Hand-over after the customer visit

The customer is a specialist maker of service robots that sells through dealers to bank branches. They want a self-driving reception kiosk in the shape of a woman in a long bell skirt, holding a touchscreen in front of her chest. She greets visitors, leads them to a desk, reads cards and prints receipts. Volume is 120 a year.

**Use**
- Indoors, on level, mopped floors with hollows up to 8 mm deep. Some lobbies end at stairs.
- At least 0.7 m/s. She turns on the spot in a 900 mm aisle.
- At most 700 mm wide, 1.8 m high and 50 kg, so that two people can load her into a van.
- A ten-hour day on one charge, then full again within 8 hours on the dealers' dock. The dock charges 24 V packs with 2 A, through contacts 131 and 149 mm above the floor, with an infrared beacon at 167 mm.
- Visitors press anywhere on the screen with 30 N. A 40 N push from any side, 1.3 m up, must not tip her. Arms and head must bear 40 N too. She need not carry or hand over anything.
- Staff can stop the drive with a flat hand while the screen stays on.

**To be fitted**
- 21.5 inch touchscreen, VESA 100 mount, its middle 1.0 to 1.3 m high
- PIN pad, keys no higher than 1.05 m
- Card reader, face 101 x 107 mm
- Printer for 80 mm paper; staff change the roll with a key and no tools
- Face display, 8 inch

**Dealers**
- Orders come in small lots, white with each bank's own accent colour.
- A technician changes a drive motor on site with the body left on.

**Money and shop**
Works cost 4,500 euro a robot; tooling 30,000 euro for everything. Our shop builds kiosks. It has no room for wet lamination, and few hands for masking and filling.

# The design

**What the lobby asks**

At about 45 kg, 2 kg of it ballast, she weighs 441 N. Three cases size her:
- a 40 N push at 1.3 m, which is 52 N m at the floor
- a 30 N press at the screen's top edge, 1.31 m up, which is 39 N m
- a stop from full speed before a stair

**1. Turning in 900 mm: driven wheels in the middle**

Two driven wheels stand on the body's middle line, 396 mm apart, with four casters round them. The screen's lower corners reach furthest from the axis: √(276² + 226²) = 357 mm, so she sweeps 714 mm. With the axle 150 mm further back, the same corners would sweep about 930 mm, which is too much.

**2. Six wheels on an uneven floor: sprung drive**

Six wheels on a rigid plate would leave a driven wheel hanging in a hollow. Each hub motor therefore sits in an aluminium carrier on two ground steel rods, with 10 mm of travel down and 2 mm up.
- Two springs press with 19 N each, and wheel and carrier weigh about 31 N. Each tyre carries 69 N, and about 60 N in an 8 mm hollow.
- Harder springs would give more grip but unload the casters, which keep the tall body upright. They keep 441 − 138 = 303 N.
- The front casters lift at 303 N × 0.207 m = 63 N m, above the 39 N m of a screen press.
- Beyond that she leans until the rubber stops bear. Then the nearest line between a tyre and a caster counts, about 180 mm from the axis.

**3. Speed and braking: direct hub motors**

At 580 deg/s a 165 mm wheel would run at 0.83 m/s, too fast to stop short of a stair. The controller holds it to 490 deg/s, or 0.7 m/s. Braking at 2 m/s² takes 45 × 2 = 90 N, or 45 N × 0.0825 m = 3.7 N m a wheel, against 4 N m rated. Grip is about 0.65 × 69 = 45 N a wheel on a dry floor, so harder braking would skid. A geared motor and belt would add parts for torque that the tyres can't pass on. The motors have no holding brake, which level floors allow.

**4. A tall figure on a small base: frame inside, thin shells outside**

If the shells carried the screen, 3 mm ABS would flex at every touch. A welded frame of 20 x 1.2 mm square steel tube carries screen, torso, arms and head. If its four posts shared the push only by bending, each would see 40 N × 1.226 m / 4 = 12.3 N m, or 23 MPa on 534 mm³.

The frame stands on a 4 mm stainless plate, which needs no coating above a mopped floor and takes M4 threads directly. Under it, an 8 mm plate of the same steel is the ballast. A press at the screen's side edge makes 30 N × 276 mm = 8.3 N m. The steel bracket's feet, 100 mm apart, take that as 83 N.

**5. Shells for 120 a year and 30,000 euro**

An injection tool for one skirt half could use up the whole tooling sum. Vacuum forming needs only simple moulds, so the large shells are 3 mm ABS, split at the sides so that each half leaves its mould forward or backward. Arms, neck cover and small fittings are printed in nylon, with no tooling.

Hem, arch strips, waist band and elbows are pieces of their own. A bank's colour goes on before assembly, without masking.

Moving arms would need motors, joint gaps and guards for a robot that hands nothing over. Head and arms are fixed. A 4 mm aluminium angle holds each arm to the frame.

**6. Seeing people and stairs**

The lidar looks out through a slit round the front half of the skirt, 165 to 197 mm high, with its beam at 187 mm. A lidar on the head would look over children, chairs and suitcases. Five ultrasonic sensors sit in the slit and two in the back. Four infrared sensors under the plate look outward and down for steps. Table tops lie above the beam and must be marked in the map.

**7. Touching, paying, printing**

The screen's middle is 1,144 mm high and leans back 13 degrees. The top PIN keys are about 940 mm high. The printer stands on a drawer that runs 210 mm out of the back behind a cam lock. A fixed printer behind a door would leave the roll deep between the posts.

**8. Power and stopping**

Everything at full light draws about 39 W, and ten hours of that would take over 16 Ah. At the dock's 2 A such a pack needs more than 8 hours. So I dim the screens between visitors, to about 28 W, or 280 Wh a day. A 12 Ah pack, with 288 Wh, would cover that only while it is new. The 24 V, 15 Ah pack holds 360 Wh. In its 1.56 litres that is 231 Wh a litre, which lithium polymer packs reach.

The stop button has a 40 mm head in the upper back. Its two contacts drop two relays in series, so one welded contact doesn't keep the drive live. The first relay also puts a braking resistor across the motor driver. The screen's 12 V supply stays on.

**9. Leads that move**

Power and data climb the rear posts. Motor leads leave through the hollow axles, and notches in the base plate give them room as the wheels drop. The printer's leads hang in a loop for the drawer. Head leads pass through the neck tube.

**Making**
- Formed and routed ABS: skirt, torso, waist band, hem, doors. Every routed outline must be within the cutter's reach.
- Laser-cut and bent sheet, 2 mm, 4 mm for the arm angles: brackets and trays. Aluminium, except the screen's steel bracket.
- Sawn tube and laser-cut straps: the frame, powder coated after welding with its threads masked.
- Laser-cut stainless plate: base plate, rod bridge and ballast.
- Milled aluminium: wheel carriers and axle caps. Turned and ground steel: guide rods.
- Printed nylon: arms, chin, head frames, dock block, inner fittings. Hollow pieces stay open for the powder.
- Bought: motors, driver, casters, battery, lidar, computers, displays, reader, PIN pad, printer, slides, lock, stop button.

**Assembly**
1. Casters, rods, carriers, stops, springs, ballast and floor sensors go on the base plate, then the hem tray.
2. Driver, battery, lidar and dock block follow, then the frame and the bridge over the rods.
3. The motors go in from below, each held by a cap and two screws. They come out the same way, with the body on.
4. The electronics tray is fitted. The finished skirt is lowered over the frame and screwed from below.
5. Next come printer drawer, brackets, torso front, screen, arms and head.
6. Main computer, torso back, hatch and paper door close her.

For service, the skirt's front lifts off after two screws in the slit. The rear hatch opens onto the boards.

**Check against the brief**
- Width 620 of 700 mm, height 1,600 of 1,800 mm: met.
- Turning in 900 mm: met, 714 mm.
- Mass: met, about 45 of 50 kg with ballast.
- Speed: met, 0.7 m/s, which is the limit for stairs.
- 8 mm hollows: met for the driven wheels, with 10 mm of travel. With two casters in one hollow she rests on the rubber stops and can rock slightly. The push test must cover that stance.
- 30 N on the screen: met on paper, 39 against 63 N m, with the centre of mass taken over the axle.
- 40 N push at 1.3 m: to be tested. The wheels' 12 mm of travel over the 396 mm track shifts the centre of mass, estimated 520 mm high, by 16 mm. Without ballast she would weigh 43 kg, and 420 N × (0.180 − 0.016) m = 69 N m against 52 is thin for a sudden push. The 2 kg plate under the base plate brings her to 45 kg, for 441 × 0.164 = 72 N m. That is only a little more, and she leans visibly first. Braking at 2 m/s² now takes all the grip. If she tips, the mass limit leaves 5 kg for ballast, but with the same grip that cuts braking to 1.8 m/s², so the stair stop must be tested again.
- 40 N on arms and head: not shown. An elbow gives about 4 mm. The stresses in the arm's angle, the glued elbow joints and the neck have to be worked out, then tested.
- Ten hours: met for a new pack, and only with dimmed screens, which use 280 of the pack's 360 Wh. Aged to 80% it holds 288 Wh, too close to call: the 28 W is an estimate and has to be measured. Above 28.8 W the pack must grow. Full light is a miss, at 360 / 39 = 9.2 hours. After a dimmed day the dock puts back only 280 Wh, but from empty it would need about 8.5 hours. Both misses stay open: they need more than 2 A from the dock, and full light a bigger pack, so the dealers must be asked.
- Recharge in 8 hours: met after a dimmed day. Its 280 Wh are 11.7 Ah, at 2 A about 6 hours, or 7 with the slow end, and the screens are off on the dock.
- Stairs: to be tested. The sensors warn about 160 mm ahead of a caster. From 0.83 m/s braking would take about 170 mm, and a single reading at 100 Hz another 8 mm. The limit of 0.7 m/s cuts that to 0.7² / (2 × 2) = 0.12 m and 7 mm, on a dry floor even where the map errs. If the tyres hold only 1.7 m/s², it is 0.15 m in all, which leaves about 9 mm, or 13 ms, for base board and driver. Their delay has to be measured. For wet floors the map holds her to 0.4 m/s near stairs, where 0.4² / (2 × 0.16) = 0.5 m/s² is enough. She can't be released before both stops are tested. On a wet floor a wrong map can still let her fall, so it must be checked at every stair before she drives there. That hazard remains until the sensors look further ahead or the banks agree to barriers.
- Stop button: met. It stands 15 mm proud, and the screen stays on.
- Screen's middle at 1,144 mm (1,000 to 1,300), top keys at 940 mm (limit 1,050), VESA 100 holes, 102 x 108 mm opening for the reader, 8 inch face display, dock contacts at 131 and 149 mm, beacon receiver at 167 mm: met.
- Paper change: to be tested. It takes a key and no tools, but the open drawer brings only half the roll clear of the back. If it catches, the slides must open further.
- Accent colour: met by the separate coloured pieces.
- Motor change: missed. The motor drops out with the body on, but the skirt's front must lift off to unplug its lead. Each lead needs a plug beside its carrier, reached from below through the motor's opening; the room for it has to be tried. The model doesn't have this plug yet, and she can't be released without it.
- Works cost and tooling: not costed, which must be done before release. Formed shells, printed small pieces and fixed arms serve them.
- Shop: no wet lamination. The frame's 48 threads need masking and the printed arms and head filling; those hours have to be counted.

design.py (build123d, millimetres) builds the pieces and their assembly, and ends with product, the parts list, where each made piece names the folder of its shop programs. Its other words: bodies: what moves as one, the first standing still; joins: how the copies of a body hold; joints: a tree, each at 0 in the pose drawn; after: joints that move first; holds_by: the pair that keeps a setting, or hand, or load; stops: copies that meet at the end of a range; rolls: how it runs on the floor; springs: their two ends; cables: drawn only; order: each copy with the way it comes from, and how far; show: about six seconds of the product at work; along: threaded on before the wire is fixed; yearly: how many are made in a year; spec: the ratings, loads, sizes and flows of such a product; drives: what moves each axis. Part 1 of 4:

FILE: design.py
"""Reception robot, banking version: a self-driving kiosk with a touchscreen, on two sprung hub motors and four casters."""
import math
from functools import cache

from build123d import *


# ---- Body skin. The robot faces -y, its left is +x.
# The waist band and the arches are joint strips that lie one wall under the skin
WALL, BOND, SEAM, DRAFT = 3, 0.1, 0.3, 3  # shell wall, glue line, gap between front and back, draft of formed walls
STRIP = WALL + BOND  # bonded strips lie this far under the skin
BAND_DEPTH, PANEL_PLAY, TONGUE_PLAY = WALL + 1, 0.4, 0.6  # room in the dry joints: round the waist band, behind the skirt's front, behind the torso's back
BODY = [(65, 300, 300, 300), (115, 299, 299, 299), (165, 297, 297, 297), (276, 287, 282, 282), (393, 267, 257, 256),  # z, half width, front, back
        (509, 240, 221, 220), (626, 207, 183, 181), (690, 189, 168, 161), (730, 179, 171, 152), (775, 176, 182, 154), (825, 185, 194, 160),
        (890, 199, 205, 166), (980, 210, 211, 172), (1090, 212, 210, 177), (1200, 204, 200, 174), (1300, 190, 184, 164), (1409, 184, 178, 158)]
BODY_STEP, REACH = 32, 320
HEM_R, HEM_LOW, HEM_TOP, HEM_CHAMFER = 300, 52, 89, 10
SKIRT_LOW = HEM_TOP + 0.5
SLIT_LOW, SLIT_TOP, SLIT_END, SLIT_R = 165, 197, -7, 262
SLIT_Z, SLIT_H, LEDGE_T, LEDGE_END, WINDOW_T = (SLIT_LOW + SLIT_TOP) / 2, SLIT_TOP - SLIT_LOW, 3, 10, 2
WINDOW_SWEEP, SCAN_SWEEP, SCAN_LOW, SCAN_H = 184, 176, 182, 11  # the lidar's beam leaves by an open slot under the slit's ceiling
ARCH = [(186, HEM_TOP), (196, 334), (225, 560)]  # the skirt's edge round a side panel: x, z
PANEL = [(217, HEM_TOP), (206, 218), (172, 334), (106, 451), (52, 505), (0, 522)]  # a side panel's edge: y, z
ARCH_STRIP_X, ARCH_STRIP_TOP, LAP = 174, 580, 13  # the strip that joins a side panel to the skirt
SKIRT_EDGE = {"front": 668, "side": 722, "back": 700}  # heights of the saddle-shaped edges beside the waist band
TORSO_EDGE = {"front": 718, "side": 820, "back": 780}
BAND_LOW, BAND_TOP, BAND_TROUGH = 654, 834, [(70, 740), (172, 834)]  # the band runs on behind skirt and torso
TAB_W, TAB_LOW, TAB_TOP = 60, 624, 780  # the tabs that carry the band
LUG_ANGLE, LUG_SWEEP, LUG_H, HOOK_Y, HOOK = 29, 6, 20, -92, (26, 16, 8)  # the skirt's front lifts off: two screwed lugs and two hooks
SEAM_LOW, SEAM_TOP, SEAM_LAP, SEAM_TONGUE, LINING_T = 840, 1130, 15, 10, 5  # strips behind the torso's side seams and round the door
FOOT_R, FOOT_SWEEP, FOOT_ANGLES = 280, 12, (41, -41, 158, -158)  # the front feet close the arches under the slit
APRON_W = 373
HATCH_W, HATCH_H, HATCH_Z, HATCH_GAP, HATCH_RAIL = 200, 360, 390, 1.2, (20, 6)  # service hatch in the back of the skirt
HATCH_VENTS, HATCH_VENT_D = [(z, angle) for z in range(470, 519, 16) for angle in range(168, 193, 4)], 8  # z, angle round the body
HATCH_SCREWS = [(z, 180 + way * angle) for z, angle in ((220, 15), (560, 20)) for way in (1, -1)]
VENT_W, VENT_H, VENT_PITCH, VENTS, VENT_Z = 80, 8, 15, 4, 1060
DOOR_W, DOOR_TOP, DOOR_LAP, DOOR_LEDGE, DOOR_NOTCH = 170, 962, 10, 5, (144, 788)  # the front of the printer's drawer, and its way through the band
DOOR_SCREWS = [(850, 180 + way * 12) for way in (1, -1)]
DOCK_W, DOCK_TOP, DOCK_Y, DOCK_DEPTH, DOCK_T, DOCK_WALL, DOCK_FOOT = 88, 182, 292, 42, 2.5, 4, 6

# ---- Chest: a bright frame and a black plate run from the console up over the shoulders
CHEST_LEAN, TOP_SLOPE, CHEST_BEND = 9, 5.5, 26
CHEST_FOOT = (-191, 850)  # y, z of the point on the frame's back that heights on the chest count from
TOP_Z, TOP_HALF, TOP_FRONT, TOP_BACK = 1301, 191, 186, 164  # underside of the frame at y = 0, and its outline
FRAME_T, PLATE_T, FRAME_RIM = 6, 3, 7
CONSOLE_W, CONSOLE_LOW, CONSOLE_R, CONSOLE_BLEND = 326, -10, 26, 12
CHIN_W, CHIN_LOW = 200, -25
READER_AT, READER = (-80, 58), (102, 108)
PIN_AT, PIN_WINDOW, PIN_RIM, KEY_PITCH = (79, 54), (104, 100), 5, (21, 20)
UNIT_SCREWS = [(-38, 119), (38, 119), (-57, 22), (57, 22)]  # across from a unit's middle, and height
SPEAKER_AT, SPEAKER_W, SPEAKER_PITCH = (110, 270), 52, 42  # behind the screen
CHEST_WINDOW_AT, CHEST_WINDOW = 291, (130, 164)  # for the screen bracket
SLOT_W, SLOT_H, SLOT_Z, SLOT_BACK, SLOT_PLAY = 114, 14, 805, -166, 0.35

# ---- Screen
SCREEN_W, SCREEN_H, SCREEN_T, SCREEN_R, SCREEN_LEAN = 552, 338, 20, 7, 13
SCREEN_AT = (0, -188, 1144)  # middle of the glass
VESA, SCREEN_PORT = 100, 24  # VESA 100 mount and the cable's hole

# ---- Arms: sections by their middle and two half sizes
ARM_WALL, ELBOW_WALL, ARM_GAP, HAND_GAP, SPIGOT = 1.6, 3.5, 0.6, 3, 10
ELBOW_Y, ELBOW_Z, CREASE = -43, 984, 3  # the crease inside the elbow
UPPER_ARM = [(ELBOW_Z, 269, -6, 38, 34), (1040, 258, 0, 40, 39), (1100, 245, 6, 42, 45), (1160, 231, 11, 45, 50), (1210, 219, 14, 47, 52),  # z, x, y
             (1243, 207, 15, 45, 46), (1262, 196, 15, 37, 35), (1272, 187, 15, 23, 21)]
ELBOW = [(18, 271, 38, 35), (36, 272, 38, 37), (54, 270, 38, 40), (72, 266, 38, 40)]  # angle about the crease, x
FOREARM = [(ELBOW_Y, 262, 943, 38, 38), (-85, 246, 967, 39, 39), (-130, 229, 998, 40, 38), (-170, 214, 1027, 38, 34), (-210, 199, 1056, 35, 30)]  # y, x, z
UPPER_ARM_LEAN, FOREARM_LEAN = (-6, -9, -39), (56, -16, 0)  # their own axes, on which they take least room in the printer
ROOT_X, ROOT_Y, ROOT_Z, ROOT, ROOT_WALL, ROOT_PLAY = 160, -7, 1178, (54, 18, 66), 4, 1  # the tongue that carries an arm: its inner end, back and middle
NOTCHES, NOTCH_D, NOTCH_DEPTH = [(217, ROOT_Z + 1), (-217, ROOT_Z + 1)], 80, ROOT[1] - ROOT_Y + ROOT_PLAY  # its way through the torso's seam, cut by a disc: x, z
ARM_SCREWS, ARM_BOSS_D = [(169, ROOT_Z - 22), (169, ROOT_Z + 22), (186, ROOT_Z)], 16  # x, z

# ---- Head: its profile in the middle and at the sides, as y, z
HEAD_HALF, HEAD_WALL, HEAD_SEAM, HEAD_LEDGE = 94, 2, 83, 7
HEAD_MID = [(-171, 1465), (-161, 1520), (-122, 1568), (-45, 1593), (45, 1600), (122, 1592), (158, 1545),
            (156, 1485), (124, 1420), (62, 1376), (-5, 1350), (-65, 1341), (-122, 1356), (-158, 1403)]
HEAD_SIDE = [(-144, 1465), (-136, 1510), (-106, 1546), (-42, 1567), (45, 1577), (104, 1570), (132, 1536),
             (127, 1489), (96, 1435), (46, 1398), (-5, 1376), (-58, 1368), (-107, 1383), (-134, 1417)]
VISOR_CROWN, VISOR_CHIN, VISOR_R, CHIN_END = 47, -90, (48, 30), -93
HEAD_SPLIT, HEAD_SPLIT_LEAN = (10, 1580), 20  # between the back of the head and the chin
HEAD_BACK_SCREWS = [(x, z) for x in (78, -78) for z in (1560, 1450)]
EAR_X, GUIDE_T, MASK_T, GLOW_RING = 101, 5, 1, 6
EAR_RING = [(-117, 1468), (-112, 1508), (-88, 1533), (-38, 1548), (33, 1554), (80, 1549), (99, 1526),
            (91, 1490), (61, 1456), (21, 1428), (-15, 1411), (-52, 1405), (-88, 1415), (-109, 1438)]
EAR_GLOW = [(24, 1497), (28, 1460), (2, 1439), (-32, 1429), (-68, 1441), (-82, 1480), (-70, 1514), (-28, 1532), (32, 1537), (68, 1526), (70, 1503), (54, 1484)]
NECK_Y, NECK_D, NECK_STEP, NECK_LAP, COLLAR_D, COLLAR_TOP_D = 8, 108, 1334, 3, 136, 114

# ---- Wheels and casters
TRACK, WHEEL_D, WHEEL_W, HUB_D = 396, 165, 48, 106
AXLE_Z, AXLE_D, AXLE_FLATS, AXLE_END = WHEEL_D / 2, 16, 12, 126  # hub motor's axle
CASTER_X, CASTER_Y, CASTER_D, CASTER_W, CASTER_TRAIL, CASTER_H = 113, 228, 50, 30, 21, 70
CASTERS = [(x, y) for y in (-CASTER_Y, CASTER_Y) for x in (CASTER_X, -CASTER_X)]

# ---- Base plate and suspension
M3, M4, M6 = 3.4, 4.5, 6.6  # clearance holes
BASE_R, BASE_T = 291, 4
DECK = CASTER_H + BASE_T
CARRIER_X, CARRIER, CARRIER_LOW, CLAMP_Y = 150, (36, 100, 44), 87, 16
CARRIER_TOP, CAP, CAP_LOW, CLAMP_THREAD, CLAMP_PILOT = CARRIER_LOW + CARRIER[2], (36, 48, 18), 68, 15, 19
CAP_WINDOW = (2 * (CARRIER_X - AXLE_END) + 24, CAP[1] + 6)  # a motor comes out downward through it
LEAD_NOTCH = (52, 16)  # round an axle's end: the motor's lead dips into it as the wheel drops
ROD_D, ROD_Y, BRIDGE_Z, BRIDGE_T = 9.98, 38, 172, 3  # the rods are 10 f7
DROOP, BUMP = 10, 2  # a wheel follows a dip of 10, and bears rigidly once the body has heeled 1.3 degrees
RODS = [(x, y) for x in (CARRIER_X, -CARRIER_X) for y in (-ROD_Y, ROD_Y)]
BUSH_D, BUSH_L, BUSH_FLANGE, STOP_D, STOP_BORE, SLEEVE_WALL = 12, 9, 1, 16, 9.5, 2.5
STOP_T, BUMP_Z = CARRIER_LOW - BUSH_FLANGE - DROOP - DECK, CARRIER_TOP + BUSH_FLANGE + BUMP
SLEEVE_L = BRIDGE_Z - BUMP_Z - STOP_T
SPRING_D, SPRING_WIRE, SPRING_COILS, SPRING_FREE, SPRING_FITTED = 22, 1.4, 8, 75, BRIDGE_Z - CARRIER_TOP  # 19 N each as fitted: two thirds of the weight stay on the casters
TRAY_POSTS = [(x, y) for x in (230, -230) for y in (-130, 130)]
CASTER_HOLE = 60
BALLAST, BALLAST_Y, BALLAST_SCREWS = (96, 340, 8), 42, [(x, y) for x in (15, -15) for y in (-120, 39)]  # under the base plate, between the floor sensors' leads
FLOOR_R, FLOOR_ANGLES, FLOOR_DIP, FLOOR_SENSOR = 240, (15, -15, 165, -165), 13, (20, 11, 6)
FLOOR_SEAT, FLOOR_POST_H = (0, -7, -16), 21  # the lenses lie in the hem tray's slot, so that the whole cone passes under the hem
FLOOR_FLANGE, FLOOR_PITCH, FLOOR_SLOT = (42, 14, 2.5), 32, (17, 24, 59)  # the slot in the hem tray: how far out, width, length

# ---- Upright frame of 20 mm square tube
TUBE, TUBE_WALL, POST_X, POST_Y, POST_TOP = 20, 1.2, 80, 60, 1262
RAIL_L, RAIL_HOLES, RAIL_ACCESS, RUNG_Z = 430, (-195, -100, 100, 195), 9, (480, 880)
STRAP, STRAP_HOLES = (170, 20, 4), (14, 50)
FRONT_STRAPS = {"low": 225, "converter": 595, "console": 905, "screen low": 1022, "screen top": 1228}
BACK_STRAPS = {"tray low": 225, "tray top": 595, "computer low": 985, "computer top": 1228}
STRAP_FACE = POST_Y + TUBE / 2 + STRAP[2]
TOP_STRAP, DECK_SCREW_Y = (26, 146, 4), 30
SIDE_STRAP, SIDE_PITCH, SIDE_SCREWS = (2 * POST_Y + TUBE, 16, 4), 70, (12, 42)
SIDE_FACE = POST_X + TUBE / 2 + SIDE_STRAP[2]
TIE, TIE_Z, LANES = (4.8, 1.3), (500, 720, 920), (92.5, 97, 101.5)  # cable ties round the rear posts, and the cables' places in them
SHOULDER_Z = POST_TOP + TOP_STRAP[2]

# ---- Brackets and neck; bent sheet is given by the corners of its middle line
SHEET, BEND_R = 2, 2
BATTERY, BATTERY_Y, PAD_T, PAD_FITTED, BATTERY_COLLAR = (124, 150, 84), 145, 5, 3.5, (4, 20)
BATTERY_LOW, BATTERY_HOOP = DECK + SHEET + PAD_FITTED, BATTERY[2] + 2 * PAD_FITTED + SHEET / 2
BATTERY_SCREWS = [(x, y) for x in (35, -35) for y in (-92, 92)]
BATTERY_TRAY, BATTERY_TRAY_L = [(-67, 26), (-67, 1), (67, 1), (67, 26)], 204
BATTERY_STRAP, BATTERY_STRAP_W = [(-102, 1), (-80, 1), (-80, BATTERY_HOOP), (80, BATTERY_HOOP), (80, 1), (102, 1)], 22
LIDAR_Y, LIDAR_Z, LIDAR_PITCH, LIDAR_FEET = -188, 156, 40, (40, 114)
LIDAR_DECK, LIDAR_DECK_W = [(-67, 1), (-44, 1), (-44, LIDAR_Z - DECK - 1), (44, LIDAR_Z - DECK - 1), (44, 1), (67, 1)], 70
DRIVER, DRIVER_Y, DRIVER_HOLES = (97, 150, 31), -40, (60, 140)
FACE = -STRAP_FACE - SHEET / 2  # middle of a flange on the front straps
RESISTOR, RESISTOR_AT, RESISTOR_HOLES = (29, 50, 16), (112, 70), [(10.7, 19.85), (-10.7, -19.85)]  # aluminium-clad, size 50 W
CONVERTER = (84, 50, 22)
PRINTER_W, PRINTER_Z, PRINTER_Y, PRINTER_HOLES = 110, 795, -122, (80, 50)
SLIDE, SLIDE_Z, SLIDE_END, SLIDE_TRAVEL, SLIDE_SCREWS, SLIDE_INNER = (300, 27, 10), 842, 135, 210, (110, -70), 20  # ball slides between the posts and the printer's shelf
SHELF_HALF, SHELF_L, SHELF_H, NUT_HOLE = POST_X - TUBE / 2 - SLIDE[2], 292, 61, 5.4
PRINTER_SHELF = [(1 - SHELF_HALF, SHELF_H), (1 - SHELF_HALF, -1), (SHELF_HALF - 1, -1), (SHELF_HALF - 1, SHELF_H)]
DOOR_CARRIER_W, DOOR_CARRIER_TOP, DOOR_CARRIER_FOOT, DOOR_FEET = 104, 950, (115, 12), [(35, 124), (-35, 124)]
LOCK_Z, LOCK_SUNK, LOCK_D, LOCK_FLATS, LOCK_HEAD, LOCK_L, LOCK_CAM = 935, 4.5, 16, 13.5, 19, 16.2, (30, 13, 2)  # cam lock 16 x 16
CONSOLE_BRACKET_W, CONSOLE_TONGUE, CONSOLE_FLANGE, CONSOLE_SCREW = 140, 46, (16, 9), (56, 150)  # a flange's root and tip, from its screws
CHEST_BRACKET_W, CHEST_SCREW = 230, (105, 408)
SCREEN_BRACKET_W, SCREEN_WEB = 124, 136
ARM_BRACKET_W, ARM_BRACKET_T = 90, 4
ARM_BRACKET = [(52, ARM_BRACKET_T / 2), (ROOT_Y + ARM_BRACKET_T / 2, ARM_BRACKET_T / 2), (ROOT_Y + ARM_BRACKET_T / 2, 101)]
SHOULDER_DECK = (2 * POST_X + TOP_STRAP[0], 96, 4)
NECK_FOOT, NECK_TOP, NECK_TUBE, NECK_FLANGE, NECK_PITCH, NECK_BORE, NECK_HOLE = SHOULDER_Z + SHOULDER_DECK[2], 1340, (40, 1.5), (76, 4), 44, 28, 92
HEAD_FLOOR = NECK_TOP + 3
HEAD_BRACKET, HEAD_BRACKET_W = [(40, HEAD_FLOOR + 1), (-26, HEAD_FLOOR + 1), (-84, HEAD_FLOOR + 59), (-84, 1570), (110, 1570)], 60
FACE_Y, FACE_Z, FACE_LCD, FACE_VIEW, CAMERA_Z = -85, 1458, (115, 184, 5), (108, 172), 1558
MIC_Y, MIC_Z, MIC_D, MIC_PITCH, MIC_FOAM, MIC_PORT, LEAD_HOLE = 80, 1571, 52, 28, 15, 4, 18
GROMMET_HOLE = 12
POWER_LEAD_D = 8  # battery and drive leads: two cores of 4 mm2 in a sleeve

# ---- Boards and units
PCB, STANDOFF, CLINCH_HOLE = 1.6, 8, 4.2
BOARD_Y = STRAP_FACE + STANDOFF
POWER_BOARD, POWER_Z = (160, 130), 303
BASE_BOARD, BASE_BOARD_Z = (150, 84), 422
NAV_BOARD, NAV_Z = (120, 85), 525
MAIN_BOARD, MAIN_Z = (146, 102), 1055
BOARD_EDGE = 5  # screws from a board's edges
LIGHT_BOARD, LIGHT_AT, LIGHT_PITCH, LIGHT_BOSS = (100, 50), (86.5, -12, 1484), 88, 7
POWER_PLUGS = {"battery": (-60, -55), "drive": (48, -55), "brake": (14, -58), "dock": (-38, -9), "stop": (0, -9),
               "base": (-8, 57), "navigation": (18, 57), "computer": (32, 57), "screen": (46, 57), "printer": (62, 55)}
BASE_PLUGS = {"power": (2, 31), "driver": (-56, 31), "navigation": (-39, 31), "dock": (-22, 31),
              **{f"sonar {k + 1}": (45 - 15 * k, -33) for k in range(7)}, **{f"floor {k + 1}": (24 + 11 * k, 31) for k in range(4)}}
DRIVE_FUSE, POWER_PROPS = (-40, -46), [(-26, 60), (26, -60)]  # two more screws bear the push of plugs and fuses
LIGHT_PLUGS, PLUG_H, SOCKET_PITCH = {"in": (-15, -18), "out": (15, -18)}, 7, 17
SONAR_Z, SONAR_D, SONAR_ANGLES = 172, 10, (-70, -32, 0, 32, 70)  # in the slit, under the scan plane
REAR_SONARS = [(180, 193), (180, 167)]  # z, angle round the body
CONTACT, CONTACT_Z, CONTACT_PITCH = (64, 6, 8), (149, 131), 44
DOCK_SWITCH, DOCK_SOCKET, DOCK_EYE, DOCK_LUGS = (-20, 107), (22, 107), (0, 167), [(52, 272), (-52, 272)]
STOP_Z, STOP_HOLE, STOP_KEY, STOP_PANEL, STOP_TRAVEL = 1168, 22.3, (3.2, 24.1), 3, 5  # hole and keyway to IEC 60947-5-1
CUP_D, CUP_DEPTH = 80, 24  # the stop button's head stands 15 proud of the back, for a flat hand
WELL_D, WELL_L, WELL_SLANT = 18, 90.5, 12

# ======== Outer bodies that the shells are cut from

UP = (Align.CENTER, Align.CENTER, Align.MIN)
DOWN = (Align.CENTER, Align.CENTER, Align.MAX)


def sin(degrees):
    return math.sin(math.radians(degrees))


def cos(degrees):
    return math.cos(math.radians(degrees))


def tan(degrees):
    return math.tan(math.radians(degrees))


def loop(points):
    """A closed smooth curve through points, at even steps."""
    return Wire(Edge.make_spline([Vector(p) for p in points], periodic=True, parameters=list(range(len(points) + 1))))


BODY_CURVE = Edge.make_spline([Vector(row[1:]) for row in BODY], parameters=[row[0] for row in BODY]).geom_adaptor()


def girth(z, depth=0):
    """Half width, front and back of the body at height z, depth under its skin."""
    return [size - depth * math.hypot(1, slope) for size, slope in zip(BODY_CURVE.Value(z).Coord(), BODY_CURVE.DN(z, 1).Coord())]


def skin_point(z, angle, depth=0):
    """A point of the body; the angle runs from the front toward the left."""
    half, front, back = girth(z, depth)
    return Vector(half * sin(angle), -(front if cos(angle) > 0 else back) * cos(angle), z)


@cache
def body(depth, low, high, seam=180):
    """Skirt, waist and torso as one figure, between two heights."""
    levels = [z for z in range(BODY[0][0], BODY[-1][0] + 1, BODY_STEP) if low - BODY_STEP < z < high + BODY_STEP]
    return Solid.make_loft([loop([skin_point(z, seam + angle, depth) for angle in range(0, 360, 15)]) for z in levels])


def skirt(depth, seam=180):
    return body(depth, BODY[0][0], 760, seam)


def waist(depth, seam=180):
    return body(depth, 620, 860, seam)


def torso(depth, seam=180):
    return body(depth, 680, BODY[-1][0], seam)


def across(side, outline):
    """An outline seen from the front or back, run through that half of the body."""
    way = Vector(0, -1 if side == "front" else 1, 0)
    return Solid.extrude(Pos(way * SEAM / 2) * (Plane.XZ * outline.face()), way * REACH)


def skin_normal(z, angle):
    """A place on the skin, with z pointing out of it."""
    along, up = skin_point(z, angle + 1) - skin_point(z, angle - 1), skin_point(z + 1, angle) - skin_point(z - 1, angle)
    return Plane(skin_point(z, angle), along, along.cross(up)).location


def saddle(edge, side):
    """The region above one of the waist's edges, seen from the front or back."""
    half, rim, dip = girth(edge["side"])[0] + 1, edge["side"], edge[side]
    with BuildSketch() as region:
        with BuildLine():
            ThreePointArc((-half, rim), (0, dip), (half, rim))
            Polyline((half, rim), (HEM_R, rim), (HEM_R, 1500), (-HEM_R, 1500), (-HEM_R, rim), (-half, rim))
        make_face()
    return region.sketch


def skirt_outline(side, low):
    """What lies between the two arches and under the waist, seen from the front or back."""
    with BuildSketch() as outline:
        with BuildLine():
            ThreePointArc(*ARCH)
            Polyline(ARCH[-1], (ARCH[-1][0] + 8, ARCH[-1][1] + 50), (ARCH[-1][0] + 8, 800), (0, 800), (0, HEM_TOP), ARCH[0])
        make_face()
        mirror(about=Plane.YZ)
        add(saddle(SKIRT_EDGE, side), mode=Mode.SUBTRACT)
        with Locations((0, low)):
            Rectangle(2 * HEM_R, 800 - low, align=(Align.CENTER, Align.MIN), mode=Mode.INTERSECT)
    return outline.sketch


def arch_region(out, rise):
    """The side panel's arch seen from the side, moved out at its feet and up at its apex."""
    (foot, low), apex = PANEL[0], PANEL[-1][1]
    half = [(y * (foot + out) / foot, low + (z - low) * (apex + rise - low) / (apex - low)) for y, z in PANEL]
    with BuildSketch() as region:
        with BuildLine():
            arch = Spline(*[(-y, z) for y, z in half[:-1]], *half[::-1])
            Line(arch @ 1, arch @ 0)
        make_face()
        with Locations((0, SKIRT_LOW)):
            Rectangle(2 * HEM_R, 20, align=(Align.CENTER, Align.MAX), mode=Mode.SUBTRACT)
    return region.sketch


def chest_plane(out=0):
    """The back of the chest frame, or a plane out in front of it: x across, y up the chest."""
    return Plane((0, *CHEST_FOOT), (1, 0, 0), (0, -cos(CHEST_LEAN), sin(CHEST_LEAN))).offset(out)


def top_plane(out=0):
    """The underside of the frame over the shoulders, or a plane out above it."""
    return Plane((0, 0, TOP_Z), (1, 0, 0), (0, -sin(TOP_SLOPE), cos(TOP_SLOPE))).offset(out)


def chest_line(out=0):
    """The chest from the side, as y, z: below the console, the shoulder's corner, behind the back."""
    chest, top = chest_plane(out), top_plane(out)
    corner = chest.origin + chest.y_dir * ((top.origin - chest.origin).dot(top.z_dir) / chest.y_dir.dot(top.z_dir))
    return [(p.Y, p.Z) for p in (chest.origin - chest.y_dir * 160, corner, top.origin + top.y_dir * 220)]


@cache
def under_chest(out=0):
    """All that lies behind the chest and under the shoulders."""
    low, corner, back = chest_line(out)
    with BuildPart() as room:
        with BuildSketch(Plane.YZ):
            with BuildLine():
                FilletPolyline(low, corner, back, radius=CHEST_BEND + out)
                Polyline(back, (back[0], low[1]), low)
            make_face()
        extrude(amount=HEM_R, both=True)
    return room.part


@cache
def torso_with_console(depth):
    """The torso with the console's boss blended into it."""
    root = 50
    inset = FRAME_RIM / 2 + depth + (CHEST_FOOT[0] + root) * tan(DRAFT)
    skin = torso(depth).faces().sort_by(SortBy.AREA)[-1]
    with BuildPart() as figure:
        add(torso(depth))
        with BuildSketch(Plane.XZ.offset(root)):
            with Locations((0, CHEST_FOOT[1] + CONSOLE_LOW + inset)):
                RectangleRounded(CONSOLE_W - 2 * inset, 520 - 2 * inset, CONSOLE_R - inset, align=(Align.CENTER, Align.MIN))
        extrude(amount=200, taper=DRAFT)
        round_boss = figure.edges().filter_by(lambda e: (e @ 0.5).Y < -root and 800 < (e @ 0.5).Z < 1380 and skin.distance_to(e @ 0.5) < 0.01)
        fillet(round_boss, CONSOLE_BLEND + depth)
    return figure.part


def oval(plane, across, along, inset):
    return plane * loop([((across - inset) * cos(a), (along - inset) * sin(a), 0) for a in range(0, 360, 30)])


def upper_arm_section(row, inset):
    z, x, y, across, along = row
    return oval(Plane.XY.offset(z).shift_origin((x, y, z)), across, along, inset)


def forearm_section(row, inset):
    y, x, z, across, along = row
    return oval(Plane((x, y, z), (1, 0, 0), (0, 1, 0)), across, along, inset)


def elbow_section(row, inset):
    angle, x, across, along = row
    return oval(Plane((x, ELBOW_Y + (along + CREASE) * cos(angle), ELBOW_Z - (along + CREASE) * sin(angle)), (1, 0, 0), (0, sin(angle), cos(angle))), across, along, inset)


@cache
def upper_arm(inset):
    crown = [(z - inset * lift, *rest) for (z, *rest), lift in zip(UPPER_ARM[-3:], (0.4, 0.7, 1))]
    return Solid.make_loft([upper_arm_section(row, inset) for row in UPPER_ARM[:-3] + crown])


@cache
def elbow(inset):
    return Solid.make_loft([upper_arm_section(UPPER_ARM[0], inset), *(elbow_section(row, inset) for row in ELBOW), forearm_section(FOREARM[0], inset)])


@cache
def forearm(inset):
    return Solid.make_loft([forearm_section(row, inset * 1.15) for row in FOREARM])


def head_section(x, depth):
    """The head's outline at x, depth under its skin; it is crowned from side to side."""
    mid, side = (loop([(0, *p) for p in rows]).edge().geom_adaptor() for rows in (HEAD_MID, HEAD_SIDE))
    share, points = (x / HEAD_HALF) ** 2, []
    for u in [k / 2 for k in range(2 * len(HEAD_MID))]:
        drop = Vector(side.Value(u)) - Vector(mid.Value(u))
        inward = (Vector(mid.DN(u, 1)) * (1 - share) + Vector(side.DN(u, 1)) * share).normalized().cross(Vector(1, 0, 0))
        slope = 2 * x / HEAD_HALF ** 2 * drop.dot(inward)
        points.append(Vector(x, 0, 0) + Vector(mid.Value(u)) + drop * share + inward * depth * math.hypot(1, slope))
    return loop(points[16:] + points[:16])


@cache
def head(depth, half=HEAD_HALF):
    return Solid.make_loft([head_section(half * k / 3, depth) for k in range(-3, 4)])


@cache
def visor_region(grow=0):
    """The visor's field: over the crown, down the face and under the chin, with round corners."""
    level = HEAD_MID[0][1]
    with BuildPart() as region:
        for end, radius, way in zip((VISOR_CROWN, VISOR_CHIN), VISOR_R, (1, -1)):
            with BuildSketch(Plane.XY.offset(level)):
                with Locations((0, end + grow)):
                    RectangleRounded(2 * (HEAD_SEAM + grow), 400, radius + grow, align=(Align.CENTER, Align.MAX))
            extrude(amount=150 * way)
    return region.part


def head_split():
    """The plane between the back of the head and the chin, facing back and up."""
    return Plane((0, *HEAD_SPLIT), (1, 0, 0), (0, cos(HEAD_SPLIT_LEAN), sin(HEAD_SPLIT_LEAN)))


def ear_outline(points, inset=0):
    """A smooth outline on the side of the head, as y, z."""
    curve = loop([(*p, 0) for p in points]).edge().geom_adaptor()
    steps = [-k / 2 % len(points) for k in range(2 * len(points))]
    return Face(loop([Vector(curve.Value(u)) + Vector(curve.DN(u, 1)).normalized().cross(Vector(0, 0, inset)) for u in steps]))


def screen_plane(out=0):
    """The front of the screen's glass, or a plane out in front of it: x across, y up."""
    return Plane(SCREEN_AT, (1, 0, 0), (0, -cos(SCREEN_LEAN), sin(SCREEN_LEAN))).offset(out)


def legs(line):
    return [(Vector(b) - Vector(a)).normalized() for a, b in zip(line, line[1:])]


def beside(line, left):
    """The corners of a line that runs beside this one."""
    lefts = [Vector(-w.Y, w.X) for w in legs(line)]
    return [Vector(corner) + (a + b) * left / (1 + a.dot(b)) for corner, a, b in zip(line, lefts[:1] + lefts, lefts + lefts[-1:])]


def bent_section(line, thickness=SHEET, radius=BEND_R):
    """The section of a bent strip, from the corners of its middle line."""
    turns = [a.cross(b).Z for a, b in zip(legs(line), legs(line)[1:])]
    with BuildSketch() as section:
        with BuildLine():
            sides = [FilletPolyline(*beside(line, side * thickness / 2), radius=[radius + thickness * (side * turn < 0) for turn in turns]) for side in (1, -1)]
            Line(sides[0] @ 0, sides[1] @ 0)
            Line(sides[0] @ 1, sides[1] @ 1)
        make_face()
    return section.sketch


def bent(line, width, thickness=SHEET, radius=BEND_R):
    """A bent strip across x."""
    return Solid.extrude(Plane.YZ.offset(-width / 2) * bent_section(line, thickness, radius).face(), (width, 0, 0))


def grid(across_pitch, along_pitch, at=(0, 0)):
    return [(at[0] + a * across_pitch / 2, at[1] + b * along_pitch / 2) for a in (1, -1) for b in (1, -1)]


def board_holes(size, at=(0, 0)):
    return grid(size[0] - 2 * BOARD_EDGE, size[1] - 2 * BOARD_EDGE, at)


def mirrored(left):
    with BuildPart() as right:
        add(left)
        mirror(about=Plane.YZ, mode=Mode.REPLACE)
    return right.part


def own(place, shape):
    """A shape that was built where it stands on the robot, on the axes of its place."""
    with BuildPart() as piece:
        add(place.inverse() * shape)
    return piece.part


# ======== Hem, skirt and waist

HEM_LINE = [(0, HEM_LOW + WALL / 2), (HEM_R - HEM_CHAMFER - 1, HEM_LOW + WALL / 2), (HEM_R - WALL, HEM_LOW + HEM_CHAMFER), (HEM_R - WALL / 2, HEM_TOP + 1)]
FEET, LUGS = ([(FOOT_R * sin(angle), -FOOT_R * cos(angle)) for angle in angles] for angles in (FOOT_ANGLES, (LUG_ANGLE, -LUG_ANGLE)))
FLOOR_PLACES = [Rot(0, 0, angle) * Pos(0, -FLOOR_R) for angle in FLOOR_ANGLES]
FLOOR_FACE = Plane(FLOOR_SEAT, (1, 0, 0), (0, -cos(FLOOR_DIP), -sin(FLOOR_DIP)))  # the sensor's seat on its holder
SONAR_SEATS = [skin_normal(*place) for place in REAR_SONARS]


def hem_room():
    """What the hem tray holds, up past its rim."""
    with BuildPart() as room:
        with BuildSketch(Plane.XZ):
            with BuildLine():
                wall = FilletPolyline(*beside(HEM_LINE, WALL / 2), radius=BEND_R)
                Polyline(wall @ 1, (0, (wall @ 1).Y), wall @ 0)
            make_face()
        revolve(axis=Axis.Z)
    return room.part


def make_hem_tray():
    """The pan under the base plate; its rim is the hem."""
    with BuildPart() as tray:
        revolve(Plane.XZ * bent_section(HEM_LINE, WALL), Axis.Z)
        split(bisect_by=Plane.XY.offset(HEM_TOP), keep=Keep.BOTTOM)
        with BuildSketch():
            with Locations((TRACK / 2, 0), (-TRACK / 2, 0)):
                RectangleRounded(WHEEL_W + 10, WHEEL_D + 7, 11)
            with Locations((CARRIER_X, 0), (-CARRIER_X, 0)):
                RectangleRounded(*CAP_WINDOW, 6)
            with Locations(*[(x, y - math.copysign(CASTER_TRAIL / 2, y)) for x, y in CASTERS]):
                SlotOverall(CASTER_HOLE + CASTER_TRAIL, CASTER_HOLE, rotation=90)  # it comes off over the casters
            with Locations(*[place * Pos(0, -FLOOR_SLOT[0]) for place in FLOOR_PLACES]):
                RectangleRounded(*FLOOR_SLOT[1:], 6)
            with Locations(*FEET):
                Circle(6)  # for the key, to the skirt's screws
            with Locations(*TRAY_POSTS):
                Circle(M4 / 2)
        extrude(amount=HEM_LOW + HEM_CHAMFER, mode=Mode.SUBTRACT)
    return tray.part


def make_skirt_front():
    """It lifts off, to get at the lidar, the driver and the front casters."""
    with BuildPart() as shell:
        add(across("front", skirt_outline("front", SLIT_TOP)))
        add(skirt(-PANEL_PLAY), mode=Mode.INTERSECT)
        add(skirt(WALL - PANEL_PLAY), mode=Mode.SUBTRACT)
    return shell.part


def make_skirt_lug():
    """Bonded into the skirt's front; a screw from inside the slit draws it onto the ceiling"""
    low = SLIT_TOP + LEDGE_T
    face = [(math.hypot(*tuple(skin_point(z, LUG_ANGLE, STRIP - PANEL_PLAY))[:2]), z) for z in (low, low + LUG_H / 2, low + LUG_H)]
    with BuildPart() as lug:
        with BuildSketch(Plane.XZ.rotated((0, 0, -LUG_SWEEP / 2))):
            with BuildLine():
                ThreePointArc(*face)
                Polyline(face[2], (face[2][0] - WALL, low + LUG_H), (FOOT_R - 6, low + 12), (FOOT_R - 6, low), face[0])
            make_face()
        revolve(axis=Axis.Z, revolution_arc=LUG_SWEEP)
        with Locations((FOOT_R, 0, low)):
            Cylinder(2.5, 9, align=UP, mode=Mode.SUBTRACT)
    return lug.part


@cache
def make_left_skirt_hook():
    """Bonded into the skirt's front; it drops behind the top of the arch strip"""
    width, height, drop = HOOK
    outer, inner = (Pos(0, 0, -drop) * Face(loop([skin_point(ARCH_STRIP_TOP, 180 + angle, depth) for angle in range(0, 360, 15)]))
                    for depth in (STRIP + WALL + PANEL_PLAY, STRIP + 2 * WALL + PANEL_PLAY))
    with BuildPart() as hook:
        with Locations((0, 0, ARCH_STRIP_TOP + SEAM)):
            Box(2 * HEM_R, 2 * HEM_R, height, align=UP)
        add(skirt(STRIP - PANEL_PLAY), mode=Mode.INTERSECT)
        extrude(outer, drop + 1, dir=(0, 0, 1))
        extrude(inner, 2 * (drop + height), dir=(0, 0, 1), mode=Mode.SUBTRACT)
        with Locations((0, HOOK_Y, ARCH_STRIP_TOP)):
            Box(HEM_R, width, 4 * height, align=(Align.MIN, Align.CENTER, Align.CENTER), mode=Mode.INTERSECT)
    return hook.part


def make_right_skirt_hook():
    return mirrored(make_left_skirt_hook())


def wall_patch(figure, side, width, low, high, depth=0, wall=WALL):
    """A piece of the skirt's or the torso's wall that is a rectangle from the front or back."""
    seam = 180 if side == "front" else 0
    with BuildPart() as patch:
        add(across(side, Pos(0, (low + high) / 2) * Face.make_rect(width, high - low)))
        add(figure(depth, seam), mode=Mode.INTERSECT)
        add(figure(depth + wall, seam), mode=Mode.SUBTRACT)
    return patch.part


def make_skirt_apron():
    """The front of the skirt under the slit."""
    return wall_patch(skirt, "front", APRON_W, SKIRT_LOW, SLIT_LOW)


def make_skirt_back():
    with BuildSketch() as outline:
        add(skirt_outline("back", SKIRT_LOW))
        with Locations((0, HATCH_Z)):
            RectangleRounded(HATCH_W + 2 * HATCH_GAP, HATCH_H + 2 * HATCH_GAP, 3.5, mode=Mode.SUBTRACT)
        with Locations((0, DOCK_TOP + 1)):
            RectangleRounded(DOCK_W + 2, DOCK_TOP, 11, align=(Align.CENTER, Align.MAX), mode=Mode.SUBTRACT)
    with BuildPart() as shell:
        add(across("back", outline.sketch))
        add(skirt(0, seam=0), mode=Mode.INTERSECT)
        add(skirt(WALL, seam=0), mode=Mode.SUBTRACT)
        with Locations(*SONAR_SEATS):
            Cylinder(SONAR_D / 2 + BOND, 20, mode=Mode.SUBTRACT)
    return shell.part


def make_hatch():
    with BuildPart() as shell:
        add(wall_patch(skirt, "back", HATCH_W, HATCH_Z - HATCH_H / 2, HATCH_Z + HATCH_H / 2))
        for places, diameter in ((HATCH_SCREWS, M4), (HATCH_VENTS, HATCH_VENT_D)):
            with Locations(*[skin_normal(*place) for place in places]):
                Cylinder(diameter / 2, 30, mode=Mode.SUBTRACT)
    return shell.part


def hatch_rail(way):
    """Bonded behind the upper (1) or lower (-1) edge of the hatch's opening; it holds two inserts."""
    edge, (ledge, thickness) = HATCH_Z + way * HATCH_H / 2, HATCH_RAIL
    with BuildPart() as rail:
        add(wall_patch(skirt, "back", HATCH_W + 2 * LAP, *sorted((edge - way * ledge, edge + way * LAP)), STRIP, thickness))
        with Locations(*[skin_normal(*place) for place in HATCH_SCREWS]):
            Cylinder(2.5, 30, mode=Mode.SUBTRACT)
    return rail.part


def make_upper_hatch_rail():
    return hatch_rail(1)


def make_lower_hatch_rail():
    return hatch_rail(-1)


@cache
def make_left_side_panel():
    with BuildPart() as shell:
        with BuildSketch(Plane.YZ.offset(ARCH_STRIP_X)):
            add(arch_region(0, 0))
            with Locations((SLIT_END - HEM_R / 2, SLIT_Z)):
                SlotOverall(HEM_R, SLIT_H, mode=Mode.SUBTRACT)
        extrude(amount=REACH, dir=(1, 0, 0))
        add(skirt(0), mode=Mode.INTERSECT)
        add(skirt(WALL), mode=Mode.SUBTRACT)
    return shell.part


def make_right_side_panel():
    return mirrored(make_left_side_panel())


@cache
def make_left_arch_strip():
    """Joins a side panel to the skirt from behind, and shows in the gap between them."""
    with BuildPart() as shell:
        with BuildSketch(Plane.YZ.offset(ARCH_STRIP_X)):
            with Locations((0, SKIRT_LOW)):
                Rectangle(2 * HEM_R, ARCH_STRIP_TOP - SKIRT_LOW, align=(Align.CENTER, Align.MIN))
            add(arch_region(-LAP, -LAP), mode=Mode.SUBTRACT)
            Rectangle(HEM_R, SLIT_TOP + LEDGE_T + BOND, align=(Align.MAX, Align.MIN), mode=Mode.SUBTRACT)
        extrude(amount=REACH, dir=(1, 0, 0))
        add(skirt(STRIP), mode=Mode.INTERSECT)
        add(skirt(STRIP + WALL), mode=Mode.SUBTRACT)
    return shell.part


def make_right_arch_strip():
    return mirrored(make_left_arch_strip())


def waist_band(side, seam):
    """Half of the ring that closes the gap between skirt and torso; both lap over it with play."""
    with BuildSketch() as outline:
        with Locations((0, BAND_LOW)):
            Rectangle(2 * HEM_R, BAND_TOP - BAND_LOW, align=(Align.CENTER, Align.MIN))
        if side == "front":
            Polygon(*BAND_TROUGH, *[(-x, z) for x, z in BAND_TROUGH[::-1]], align=None, mode=Mode.SUBTRACT)
            fillet(outline.vertices().filter_by_position(Axis.Y, BAND_LOW + 1, BAND_TOP - 1), 20)
        else:
            with Locations((0, DOOR_NOTCH[1])):
                RectangleRounded(DOOR_NOTCH[0], BAND_TOP, 8, align=(Align.CENTER, Align.MIN), mode=Mode.SUBTRACT)
    with BuildPart() as shell:
        add(across(side, outline.sketch))
        add(waist(BAND_DEPTH, seam), mode=Mode.INTERSECT)
        add(waist(BAND_DEPTH + WALL, seam), mode=Mode.SUBTRACT)
    return shell.part


def make_front_waist_band():
    return waist_band("front", 180)


def make_back_waist_band():
    return waist_band("back", 0)


@cache
def make_left_band_tab():
    """Joins the band's halves from inside; its foot is bonded to the skirt's back"""
    with BuildPart() as web:
        with Locations((0, 0, TAB_LOW)):
            Box(HEM_R, TAB_W, TAB_TOP - TAB_LOW, align=(Align.MIN, Align.CENTER, Align.MIN))
        add(waist(BAND_DEPTH + STRIP), mode=Mode.INTERSECT)
    with BuildPart() as tab:
        with Locations((0, 1, TAB_LOW)):
            Box(HEM_R, TAB_W / 2 - 1, BAND_LOW - TAB_LOW - 1, align=Align.MIN)
        add(skirt(STRIP), mode=Mode.INTERSECT)
        add(web.part)
        add(waist(BAND_DEPTH + STRIP + WALL), mode=Mode.SUBTRACT)
    return tab.part


def make_right_band_tab():
    return mirrored(make_left_band_tab())


def slit_ledge(top, screws=()):
    half, front, _ = girth(top, STRIP)
    with BuildPart() as ledge:
        with BuildSketch():
            Ellipse(half, front - BOND)
            Circle(SLIT_R + BOND, mode=Mode.SUBTRACT)
            split(bisect_by=Plane.XZ.offset(-LEDGE_END), keep=Keep.TOP)
            for place in screws:
                with Locations(place):
                    Circle(M4 / 2, mode=Mode.SUBTRACT)
        extrude(amount=LEDGE_T)
    return ledge.part


def make_slit_floor():
    return slit_ledge(SLIT_LOW)


def make_slit_ceiling():
    return slit_ledge(SLIT_TOP + LEDGE_T, LUGS)


def make_lidar_window():
    """The back wall of the slit, open where the beam passes."""
    with BuildPart() as window:
        with BuildSketch(Plane.YZ):
            with Locations((-SLIT_R + WINDOW_T / 2, SLIT_Z)):
                Rectangle(WINDOW_T, SLIT_H + 2 * LEDGE_T)
        revolve(axis=Axis.Z, revolution_arc=WINDOW_SWEEP)
        with BuildSketch(Plane.YZ.rotated((0, 0, (WINDOW_SWEEP - SCAN_SWEEP) / 2))):
            with Locations((-SLIT_R, SCAN_LOW)):
                Rectangle(4 * WINDOW_T, SCAN_H, align=(Align.CENTER, Align.MIN))
        revolve(axis=Axis.Z, revolution_arc=SCAN_SWEEP, mode=Mode.SUBTRACT)
        with Locations(*[Rot(0, 0, WINDOW_SWEEP / 2 + angle) * Location((0, -SLIT_R, SONAR_Z), (90, 0, 0)) for angle in SONAR_ANGLES]):
            Cylinder(SONAR_D / 2 + BOND, 10, mode=Mode.SUBTRACT)
    return window.part


def make_slit_end():
    """Closes the slit behind the side panel's round end."""
    with BuildPart() as block:
        with BuildSketch(Plane.YZ.offset(SLIT_R + BOND)):
            with Locations((LEDGE_END, 0)):
                Rectangle(LEDGE_END - SLIT_END + SLIT_H / 4, SLIT_H, align=(Align.MAX, Align.CENTER))
            with Locations((SLIT_END - SLIT_H / 2, 0)):
                Circle(SLIT_H / 2, mode=Mode.SUBTRACT)
        extrude(amount=girth(SLIT_TOP, WALL)[0] - SLIT_R - 0.7, dir=(1, 0, 0))
    return block.part


def make_skirt_foot():
    """Bonded into the skirt and screwed to the base plate; it laps apron and side panel."""
    face = [(min(girth(z, STRIP)), z) for z in (HEM_TOP, 125, SLIT_LOW - LEDGE_T - BOND)]
    with BuildPart() as foot:
        with BuildSketch(Plane.XZ.rotated((0, 0, -FOOT_SWEEP / 2))):
            with BuildLine():
                ThreePointArc(*face)
                Polyline(face[2], (face[2][0] - 2, face[2][1]), (face[0][0] - WALL, HEM_TOP), (BASE_R - WALL, DECK + WALL),
                         (FOOT_R - 6, DECK + WALL), (FOOT_R - 6, DECK), (BASE_R, DECK), face[0])
            make_face()
        revolve(axis=Axis.Z, revolution_arc=FOOT_SWEEP)
        with BuildSketch(Plane.XZ):  # rib
            Polygon((FOOT_R, DECK + 1), (BASE_R - 1, DECK + 1), (face[0][0] - 1, HEM_TOP), (face[1][0] - 1, face[1][1]), (FOOT_R, DECK + 11), align=None)
        extrude(amount=WALL / 2, both=True)
        with Locations((FOOT_R, 0, DECK)):
            Cylinder(5.5, 12, align=UP)
            Cylinder(2.5, 9, align=UP, mode=Mode.SUBTRACT)
    return foot.part


# ======== Torso, chest and screen

WELLS = [(x, BACK_STRAPS[level]) for level in ("computer low", "computer top") for x in (STRAP_HOLES[1], -STRAP_HOLES[1])]
READER_SCREWS, PIN_SCREWS = ([(unit[0] + u, v) for u, v in UNIT_SCREWS] for unit in (READER_AT, PIN_AT))
SPEAKERS = [SPEAKER_AT, (-SPEAKER_AT[0], SPEAKER_AT[1])]
SPEAKER_SCREWS = [place for speaker in SPEAKERS for place in grid(SPEAKER_PITCH, SPEAKER_PITCH, speaker)]
CHEST_INSERTS = READER_SCREWS + PIN_SCREWS + SPEAKER_SCREWS
CHEST_MOUNTS = [(way * u, v) for u, v in (CONSOLE_SCREW, CHEST_SCREW) for way in (1, -1)]  # the torso's front hangs on these four


def make_torso_front():
    with BuildSketch() as outline:
        add(saddle(TORSO_EDGE, "front"))
        with Locations((0, SLOT_Z)):
            SlotOverall(SLOT_W + SLOT_PLAY, SLOT_H + SLOT_PLAY, mode=Mode.SUBTRACT)
    with BuildPart() as shell:
        add(across("front", outline.sketch))
        split(bisect_by=Plane.XY.offset(TOP_Z - 1.3), keep=Keep.BOTTOM)  # level beside the seam
        add(under_chest(-BOND), mode=Mode.INTERSECT)
        add(torso_with_console(0), mode=Mode.INTERSECT)
        add(torso_with_console(WALL), mode=Mode.SUBTRACT)
        with BuildSketch(Plane.XZ):
            with Locations(*NOTCHES):
                Circle(NOTCH_D / 2)
        extrude(amount=NOTCH_DEPTH, mode=Mode.SUBTRACT)
    return shell.part


@cache
def make_left_seam_strip():
    """Bonded into the torso's front; the back slides over its tongue, which keeps the seam in line"""
    with BuildPart() as tongue:
        with Locations((0, -SEAM_LAP, SEAM_LOW)):
            Box(HEM_R, SEAM_LAP + SEAM_TONGUE, SEAM_TOP - SEAM_LOW, align=Align.MIN)
        add(torso(WALL + TONGUE_PLAY), mode=Mode.INTERSECT)
    with BuildPart() as strip:
        with Locations((0, -SEAM_LAP, SEAM_LOW)):
            Box(HEM_R, SEAM_LAP - 1, SEAM_TOP - SEAM_LOW, align=Align.MIN)
        add(torso(STRIP), mode=Mode.INTERSECT)
        add(tongue.part)
        add(torso(STRIP + LINING_T), mode=Mode.SUBTRACT)
    return strip.part


def make_right_seam_strip():
    return mirrored(make_left_seam_strip())


def make_torso_back():
    with BuildSketch() as outline:
        add(saddle(TORSO_EDGE, "back"))
        with Locations((0, VENT_Z)), GridLocations(0, VENT_PITCH, 1, VENTS):
            SlotOverall(VENT_W, VENT_H, mode=Mode.SUBTRACT)
        with Locations(*WELLS):
            Circle(WELL_D / 2 + BOND, mode=Mode.SUBTRACT)
        with Locations((0, STOP_Z)):
            Circle(CUP_D / 2 + 2 * BOND, mode=Mode.SUBTRACT)
        with Locations((0, DOOR_TOP + HATCH_GAP)):
            RectangleRounded(DOOR_W + 2 * HATCH_GAP, DOOR_TOP, 3.5, align=(Align.CENTER, Align.MAX), mode=Mode.SUBTRACT)
    with BuildPart() as shell:
        add(across("back", outline.sketch))
        split(bisect_by=top_plane(-0.4), keep=Keep.BOTTOM)
        add(torso(0, seam=0), mode=Mode.INTERSECT)
        add(torso(WALL, seam=0), mode=Mode.SUBTRACT)
    return shell.part


def make_screw_well():
    """Bonded into the torso's back, and flush with it; its floor is screwed to the frame"""
    with BuildPart() as well:
        Cylinder(WELL_D / 2, WELL_L + 5, align=UP)
        with Locations((0, 0, WELL_L + 5)):
            CounterBoreHole(M4 / 2, WELL_D / 2 - 2, WELL_L + 2)
        split(bisect_by=Plane((0, 0, WELL_L), z_dir=(sin(WELL_SLANT), 0, cos(WELL_SLANT))), keep=Keep.BOTTOM)
    return well.part


STOP_AT = Plane((0, girth(STOP_Z)[2] - CUP_DEPTH, STOP_Z), (-1, 0, 0), (0, 1, 0)).location
DOOR_SEATS = [skin_normal(*place) for place in DOOR_SCREWS]
LOCK_AT = Plane((0, girth(LOCK_Z)[2] - LOCK_SUNK, LOCK_Z), (0, 0, 1), (0, 1, 0)).location  # under the lock's head; the shut cam points along x


def make_stop_cup():
    """The dish that the stop button stands in; its flange is bonded behind the torso's back"""
    with BuildPart() as flange:
        with Locations(STOP_AT):
            Cylinder(CUP_D / 2 + 5, 2 * CUP_DEPTH, align=UP)
        add(torso(STRIP, seam=0), mode=Mode.INTERSECT)
        add(torso(STRIP + 2, seam=0), mode=Mode.SUBTRACT)
    with BuildPart() as cup:
        with Locations(STOP_AT * Pos(0, 0, -STOP_PANEL)):
            Cylinder(CUP_D / 2, 2 * CUP_DEPTH, align=UP)
        add(torso(0, seam=0), mode=Mode.INTERSECT)
        add(flange.part)
        with Locations(STOP_AT):
            Cylinder(CUP_D / 2 - 2, 2 * CUP_DEPTH, align=UP, mode=Mode.SUBTRACT)
            Hole(STOP_HOLE / 2, 2 * STOP_PANEL)
            Box(STOP_KEY[0], STOP_KEY[1] - STOP_HOLE / 2, 4 * STOP_PANEL, align=(Align.CENTER, Align.MIN, Align.CENTER), mode=Mode.SUBTRACT)
    return cup.part

def make_paper_door():
    """The front of the printer's drawer."""
    with BuildSketch() as outline:
        add(saddle(TORSO_EDGE, "back"))
        Rectangle(DOOR_W, 2 * DOOR_TOP, mode=Mode.INTERSECT)
    with BuildPart() as door:
        add(across("back", outline.sketch))
        add(torso(0, seam=0), mode=Mode.INTERSECT)
        add(torso(WALL, seam=0), mode=Mode.SUBTRACT)
        with Locations(*DOOR_SEATS):
            Cylinder(M4 / 2, 30, mode=Mode.SUBTRACT)
        with Locations(LOCK_AT):
            Cylinder(LOCK_HEAD / 2 + 0.5, 30, mode=Mode.SUBTRACT)
    return door.part


def make_door_carrier():
    """Stands on the end of the printer's shelf, and holds the paper door and the lock"""
    front, height = DOOR_CARRIER_FOOT
    with BuildPart() as inside:
        with Locations((0, front, PRINTER_Z)):
            Box(DOOR_CARRIER_W - 2, 60, height, align=(Align.CENTER, Align.MIN, Align.MIN))
        for side in (1, -1):
            with BuildSketch(Plane.YZ.offset(side * (DOOR_CARRIER_W / 2 - WALL))):  # ribs
                Polygon((front + 1, PRINTER_Z + 1), (REACH, PRINTER_Z + 1), (REACH, LOCK_Z), (front + 38, LOCK_Z), align=None)
            extrude(amount=WALL / 2, both=True)
        with Locations(*DOOR_SEATS):
            Cylinder(6, STRIP + 7, align=DOWN)
        add(torso(STRIP + 1, seam=0), mode=Mode.INTERSECT)
    with BuildPart() as carrier:
        add(wall_patch(torso, "back", DOOR_CARRIER_W, PRINTER_Z, DOOR_CARRIER_TOP, STRIP))
        add(inside.part)
        with Locations(*DOOR_SEATS):
            Cylinder(2.5, 30, mode=Mode.SUBTRACT)
        with Locations(*[(*place, PRINTER_Z) for place in DOOR_FEET]):
            Cylinder(2.5, 9, align=UP, mode=Mode.SUBTRACT)
        with Locations(LOCK_AT):
            Cylinder(13, WALL, align=DOWN)
            Cylinder(LOCK_HEAD / 2 + 0.5, 10, align=UP, mode=Mode.SUBTRACT)
        with BuildSketch(LOCK_AT):
            Circle(LOCK_D / 2 + 0.2)
            Rectangle(2 * LOCK_D, LOCK_FLATS + 0.4, mode=Mode.INTERSECT)
        extrude(amount=10, both=True, mode=Mode.SUBTRACT)
    return carrier.part


def make_door_frame():
    """Bonded behind the paper door's opening; the door shuts on its ledge, and the lock's cam turns in behind its strike."""
    with BuildPart() as strike:
        with Locations((0, LOCK_AT.position.Y - LOCK_L + 0.2, DOOR_TOP - DOOR_LEDGE + 1)):
            Box(30, 30, DOOR_LEDGE + DOOR_LAP - 2, align=(Align.CENTER, Align.MIN, Align.MIN))
        chamfer(strike.faces().sort_by(Axis.Y)[0].edges().filter_by(Axis.Z), 2)  # leads the cam in
        add(torso(STRIP + 1, seam=0), mode=Mode.INTERSECT)
    with BuildSketch() as opening:
        with Locations((0, DOOR_TOP - DOOR_LEDGE)):
            RectangleRounded(DOOR_W - 2 * DOOR_LEDGE, DOOR_TOP, 6, align=(Align.CENTER, Align.MAX))
    with BuildPart() as frame:
        add(wall_patch(torso, "back", DOOR_W + 2 * DOOR_LAP, SEAM_LOW, DOOR_TOP + DOOR_LAP, STRIP, LINING_T))
        add(across("back", opening.sketch), mode=Mode.SUBTRACT)
        add(strike.part)
    return frame.part


def chest_cover(out, thickness, inset):
    """A sheet bent over the shoulders, with the windows that frame and plate share."""
    with BuildPart() as blank:
        with BuildSketch(chest_plane(-60)):
            with Locations((0, CONSOLE_LOW + inset)):
                RectangleRounded(CONSOLE_W - 2 * inset, 600, CONSOLE_R - inset, align=(Align.CENTER, Align.MIN))
            if not inset:
                with BuildLine():
                    chin = ThreePointArc((-CHIN_W / 2, CONSOLE_LOW), (0, CHIN_LOW), (CHIN_W / 2, CONSOLE_LOW))
                    Line(chin @ 1, chin @ 0)
                make_face()
        extrude(amount=80, dir=chest_plane().z_dir)
        with BuildSketch(top_plane(-10)):
            Ellipse(TOP_HALF - inset, TOP_FRONT - inset)
            Rectangle(2 * HEM_R, HEM_R, align=(Align.CENTER, Align.MIN), mode=Mode.SUBTRACT)
            Ellipse(TOP_HALF - inset, TOP_BACK - inset)
        extrude(amount=30, dir=top_plane().z_dir)
    with BuildPart() as cover:
        add(bent(chest_line(out + thickness / 2), 2 * HEM_R, thickness, CHEST_BEND + out))
        add(blank.part, mode=Mode.INTERSECT)
        with BuildSketch(chest_plane()):
            with Locations(READER_AT):
                RectangleRounded(*READER, 2)
            with Locations((0, CHEST_WINDOW_AT)):
                RectangleRounded(*CHEST_WINDOW, 3)
        extrude(amount=20, both=True, mode=Mode.SUBTRACT)
        with Locations(top_plane().location * Pos(0, NECK_Y)):
            Cylinder(NECK_HOLE / 2, 40, mode=Mode.SUBTRACT)
    return cover.part


def make_chest_frame():
    with BuildPart() as frame:
        add(chest_cover(0, FRAME_T, 0))
        with BuildSketch(chest_plane()):
            with Locations(PIN_AT):
                RectangleRounded(PIN_WINDOW[0] - 2 * PIN_RIM, PIN_WINDOW[1] - 2 * PIN_RIM, 3)
            with Locations(*SPEAKERS):
                Circle(SPEAKER_W / 2 - 4)
            with Locations(*CHEST_INSERTS):
                Circle(2)
            with Locations(*CHEST_MOUNTS):
                Circle(2.5)
        extrude(amount=20, both=True, mode=Mode.SUBTRACT)
        with BuildSketch(top_plane()):  # lightening windows
            with Locations((114, NECK_Y), (-114, NECK_Y)):
                SlotOverall(170, 84, rotation=90)
            with Locations((0, 106)):
                SlotOverall(130, 56)
        extrude(amount=20, both=True, mode=Mode.SUBTRACT)
    return frame.part


def make_chest_plate():
    with BuildPart() as plate:
        add(chest_cover(FRAME_T + BOND, PLATE_T, FRAME_RIM))
        with BuildSketch(chest_plane()):
            with Locations(PIN_AT):
                RectangleRounded(*PIN_WINDOW, 5)
            with Locations(*SPEAKERS), GridLocations(0, 8, 1, 5):
                SlotOverall(38, 4)
        extrude(amount=20, both=True, mode=Mode.SUBTRACT)
    return plate.part


def make_slot_bezel():
    """The mouth and chute for the receipt, with a funnel toward the printer."""
    with BuildPart() as bezel:
        with BuildSketch(Plane.XZ.offset(-SLOT_BACK)):
            with Locations((0, SLOT_Z)):
                SlotOverall(SLOT_W, SLOT_H)
                SlotOverall(SLOT_W - 10, 4, mode=Mode.SUBTRACT)
        extrude(amount=40)
        chamfer(bezel.faces().sort_by(Axis.Y)[-1].inner_wires()[0].edges(), 3)
        add(torso(-ARM_GAP), mode=Mode.INTERSECT)
    return bezel.part


@cache
def screen_pan(depth):
    """The screen housing's figure, or the room in it; z = 0 is the glass."""
    with BuildPart() as pan:
        with BuildSketch(Plane.XY.offset(20)):
            grow = 20 * tan(DRAFT) - depth
            RectangleRounded(SCREEN_W + 2 * grow, SCREEN_H + 2 * grow, SCREEN_R + grow)
        extrude(amount=depth - SCREEN_T - 20, taper=DRAFT)
        fillet(pan.edges().group_by(Axis.Z)[0], 5 - depth)
    return pan.part


def make_screen_housing():
    with BuildPart() as housing:
        add(screen_pan(0))
        add(screen_pan(WALL), mode=Mode.SUBTRACT)
        split(bisect_by=Plane.XY, keep=Keep.BOTTOM)
        with Locations(*grid(VESA, VESA)):
            Hole(M4 / 2, 2 * SCREEN_T)
        Hole(SCREEN_PORT / 2, 2 * SCREEN_T)
    return housing.part


# ======== Arms: three hollow pieces each, joined by spigots at the elbow's two seams

UPPER_ARM_AT = Location((*UPPER_ARM[0][1:3], ELBOW_Z), UPPER_ARM_LEAN)
FOREARM_AT = Location((FOREARM[0][1], ELBOW_Y, FOREARM[0][2]), FOREARM_LEAN)
UPPER_ARM_WAY = (Vector(*UPPER_ARM[1][1:3], UPPER_ARM[1][0]) - UPPER_ARM_AT.position).normalized()
FOREARM_WAY = (Vector(FOREARM[1][1], FOREARM[1][0], FOREARM[1][2]) - FOREARM_AT.position).normalized()
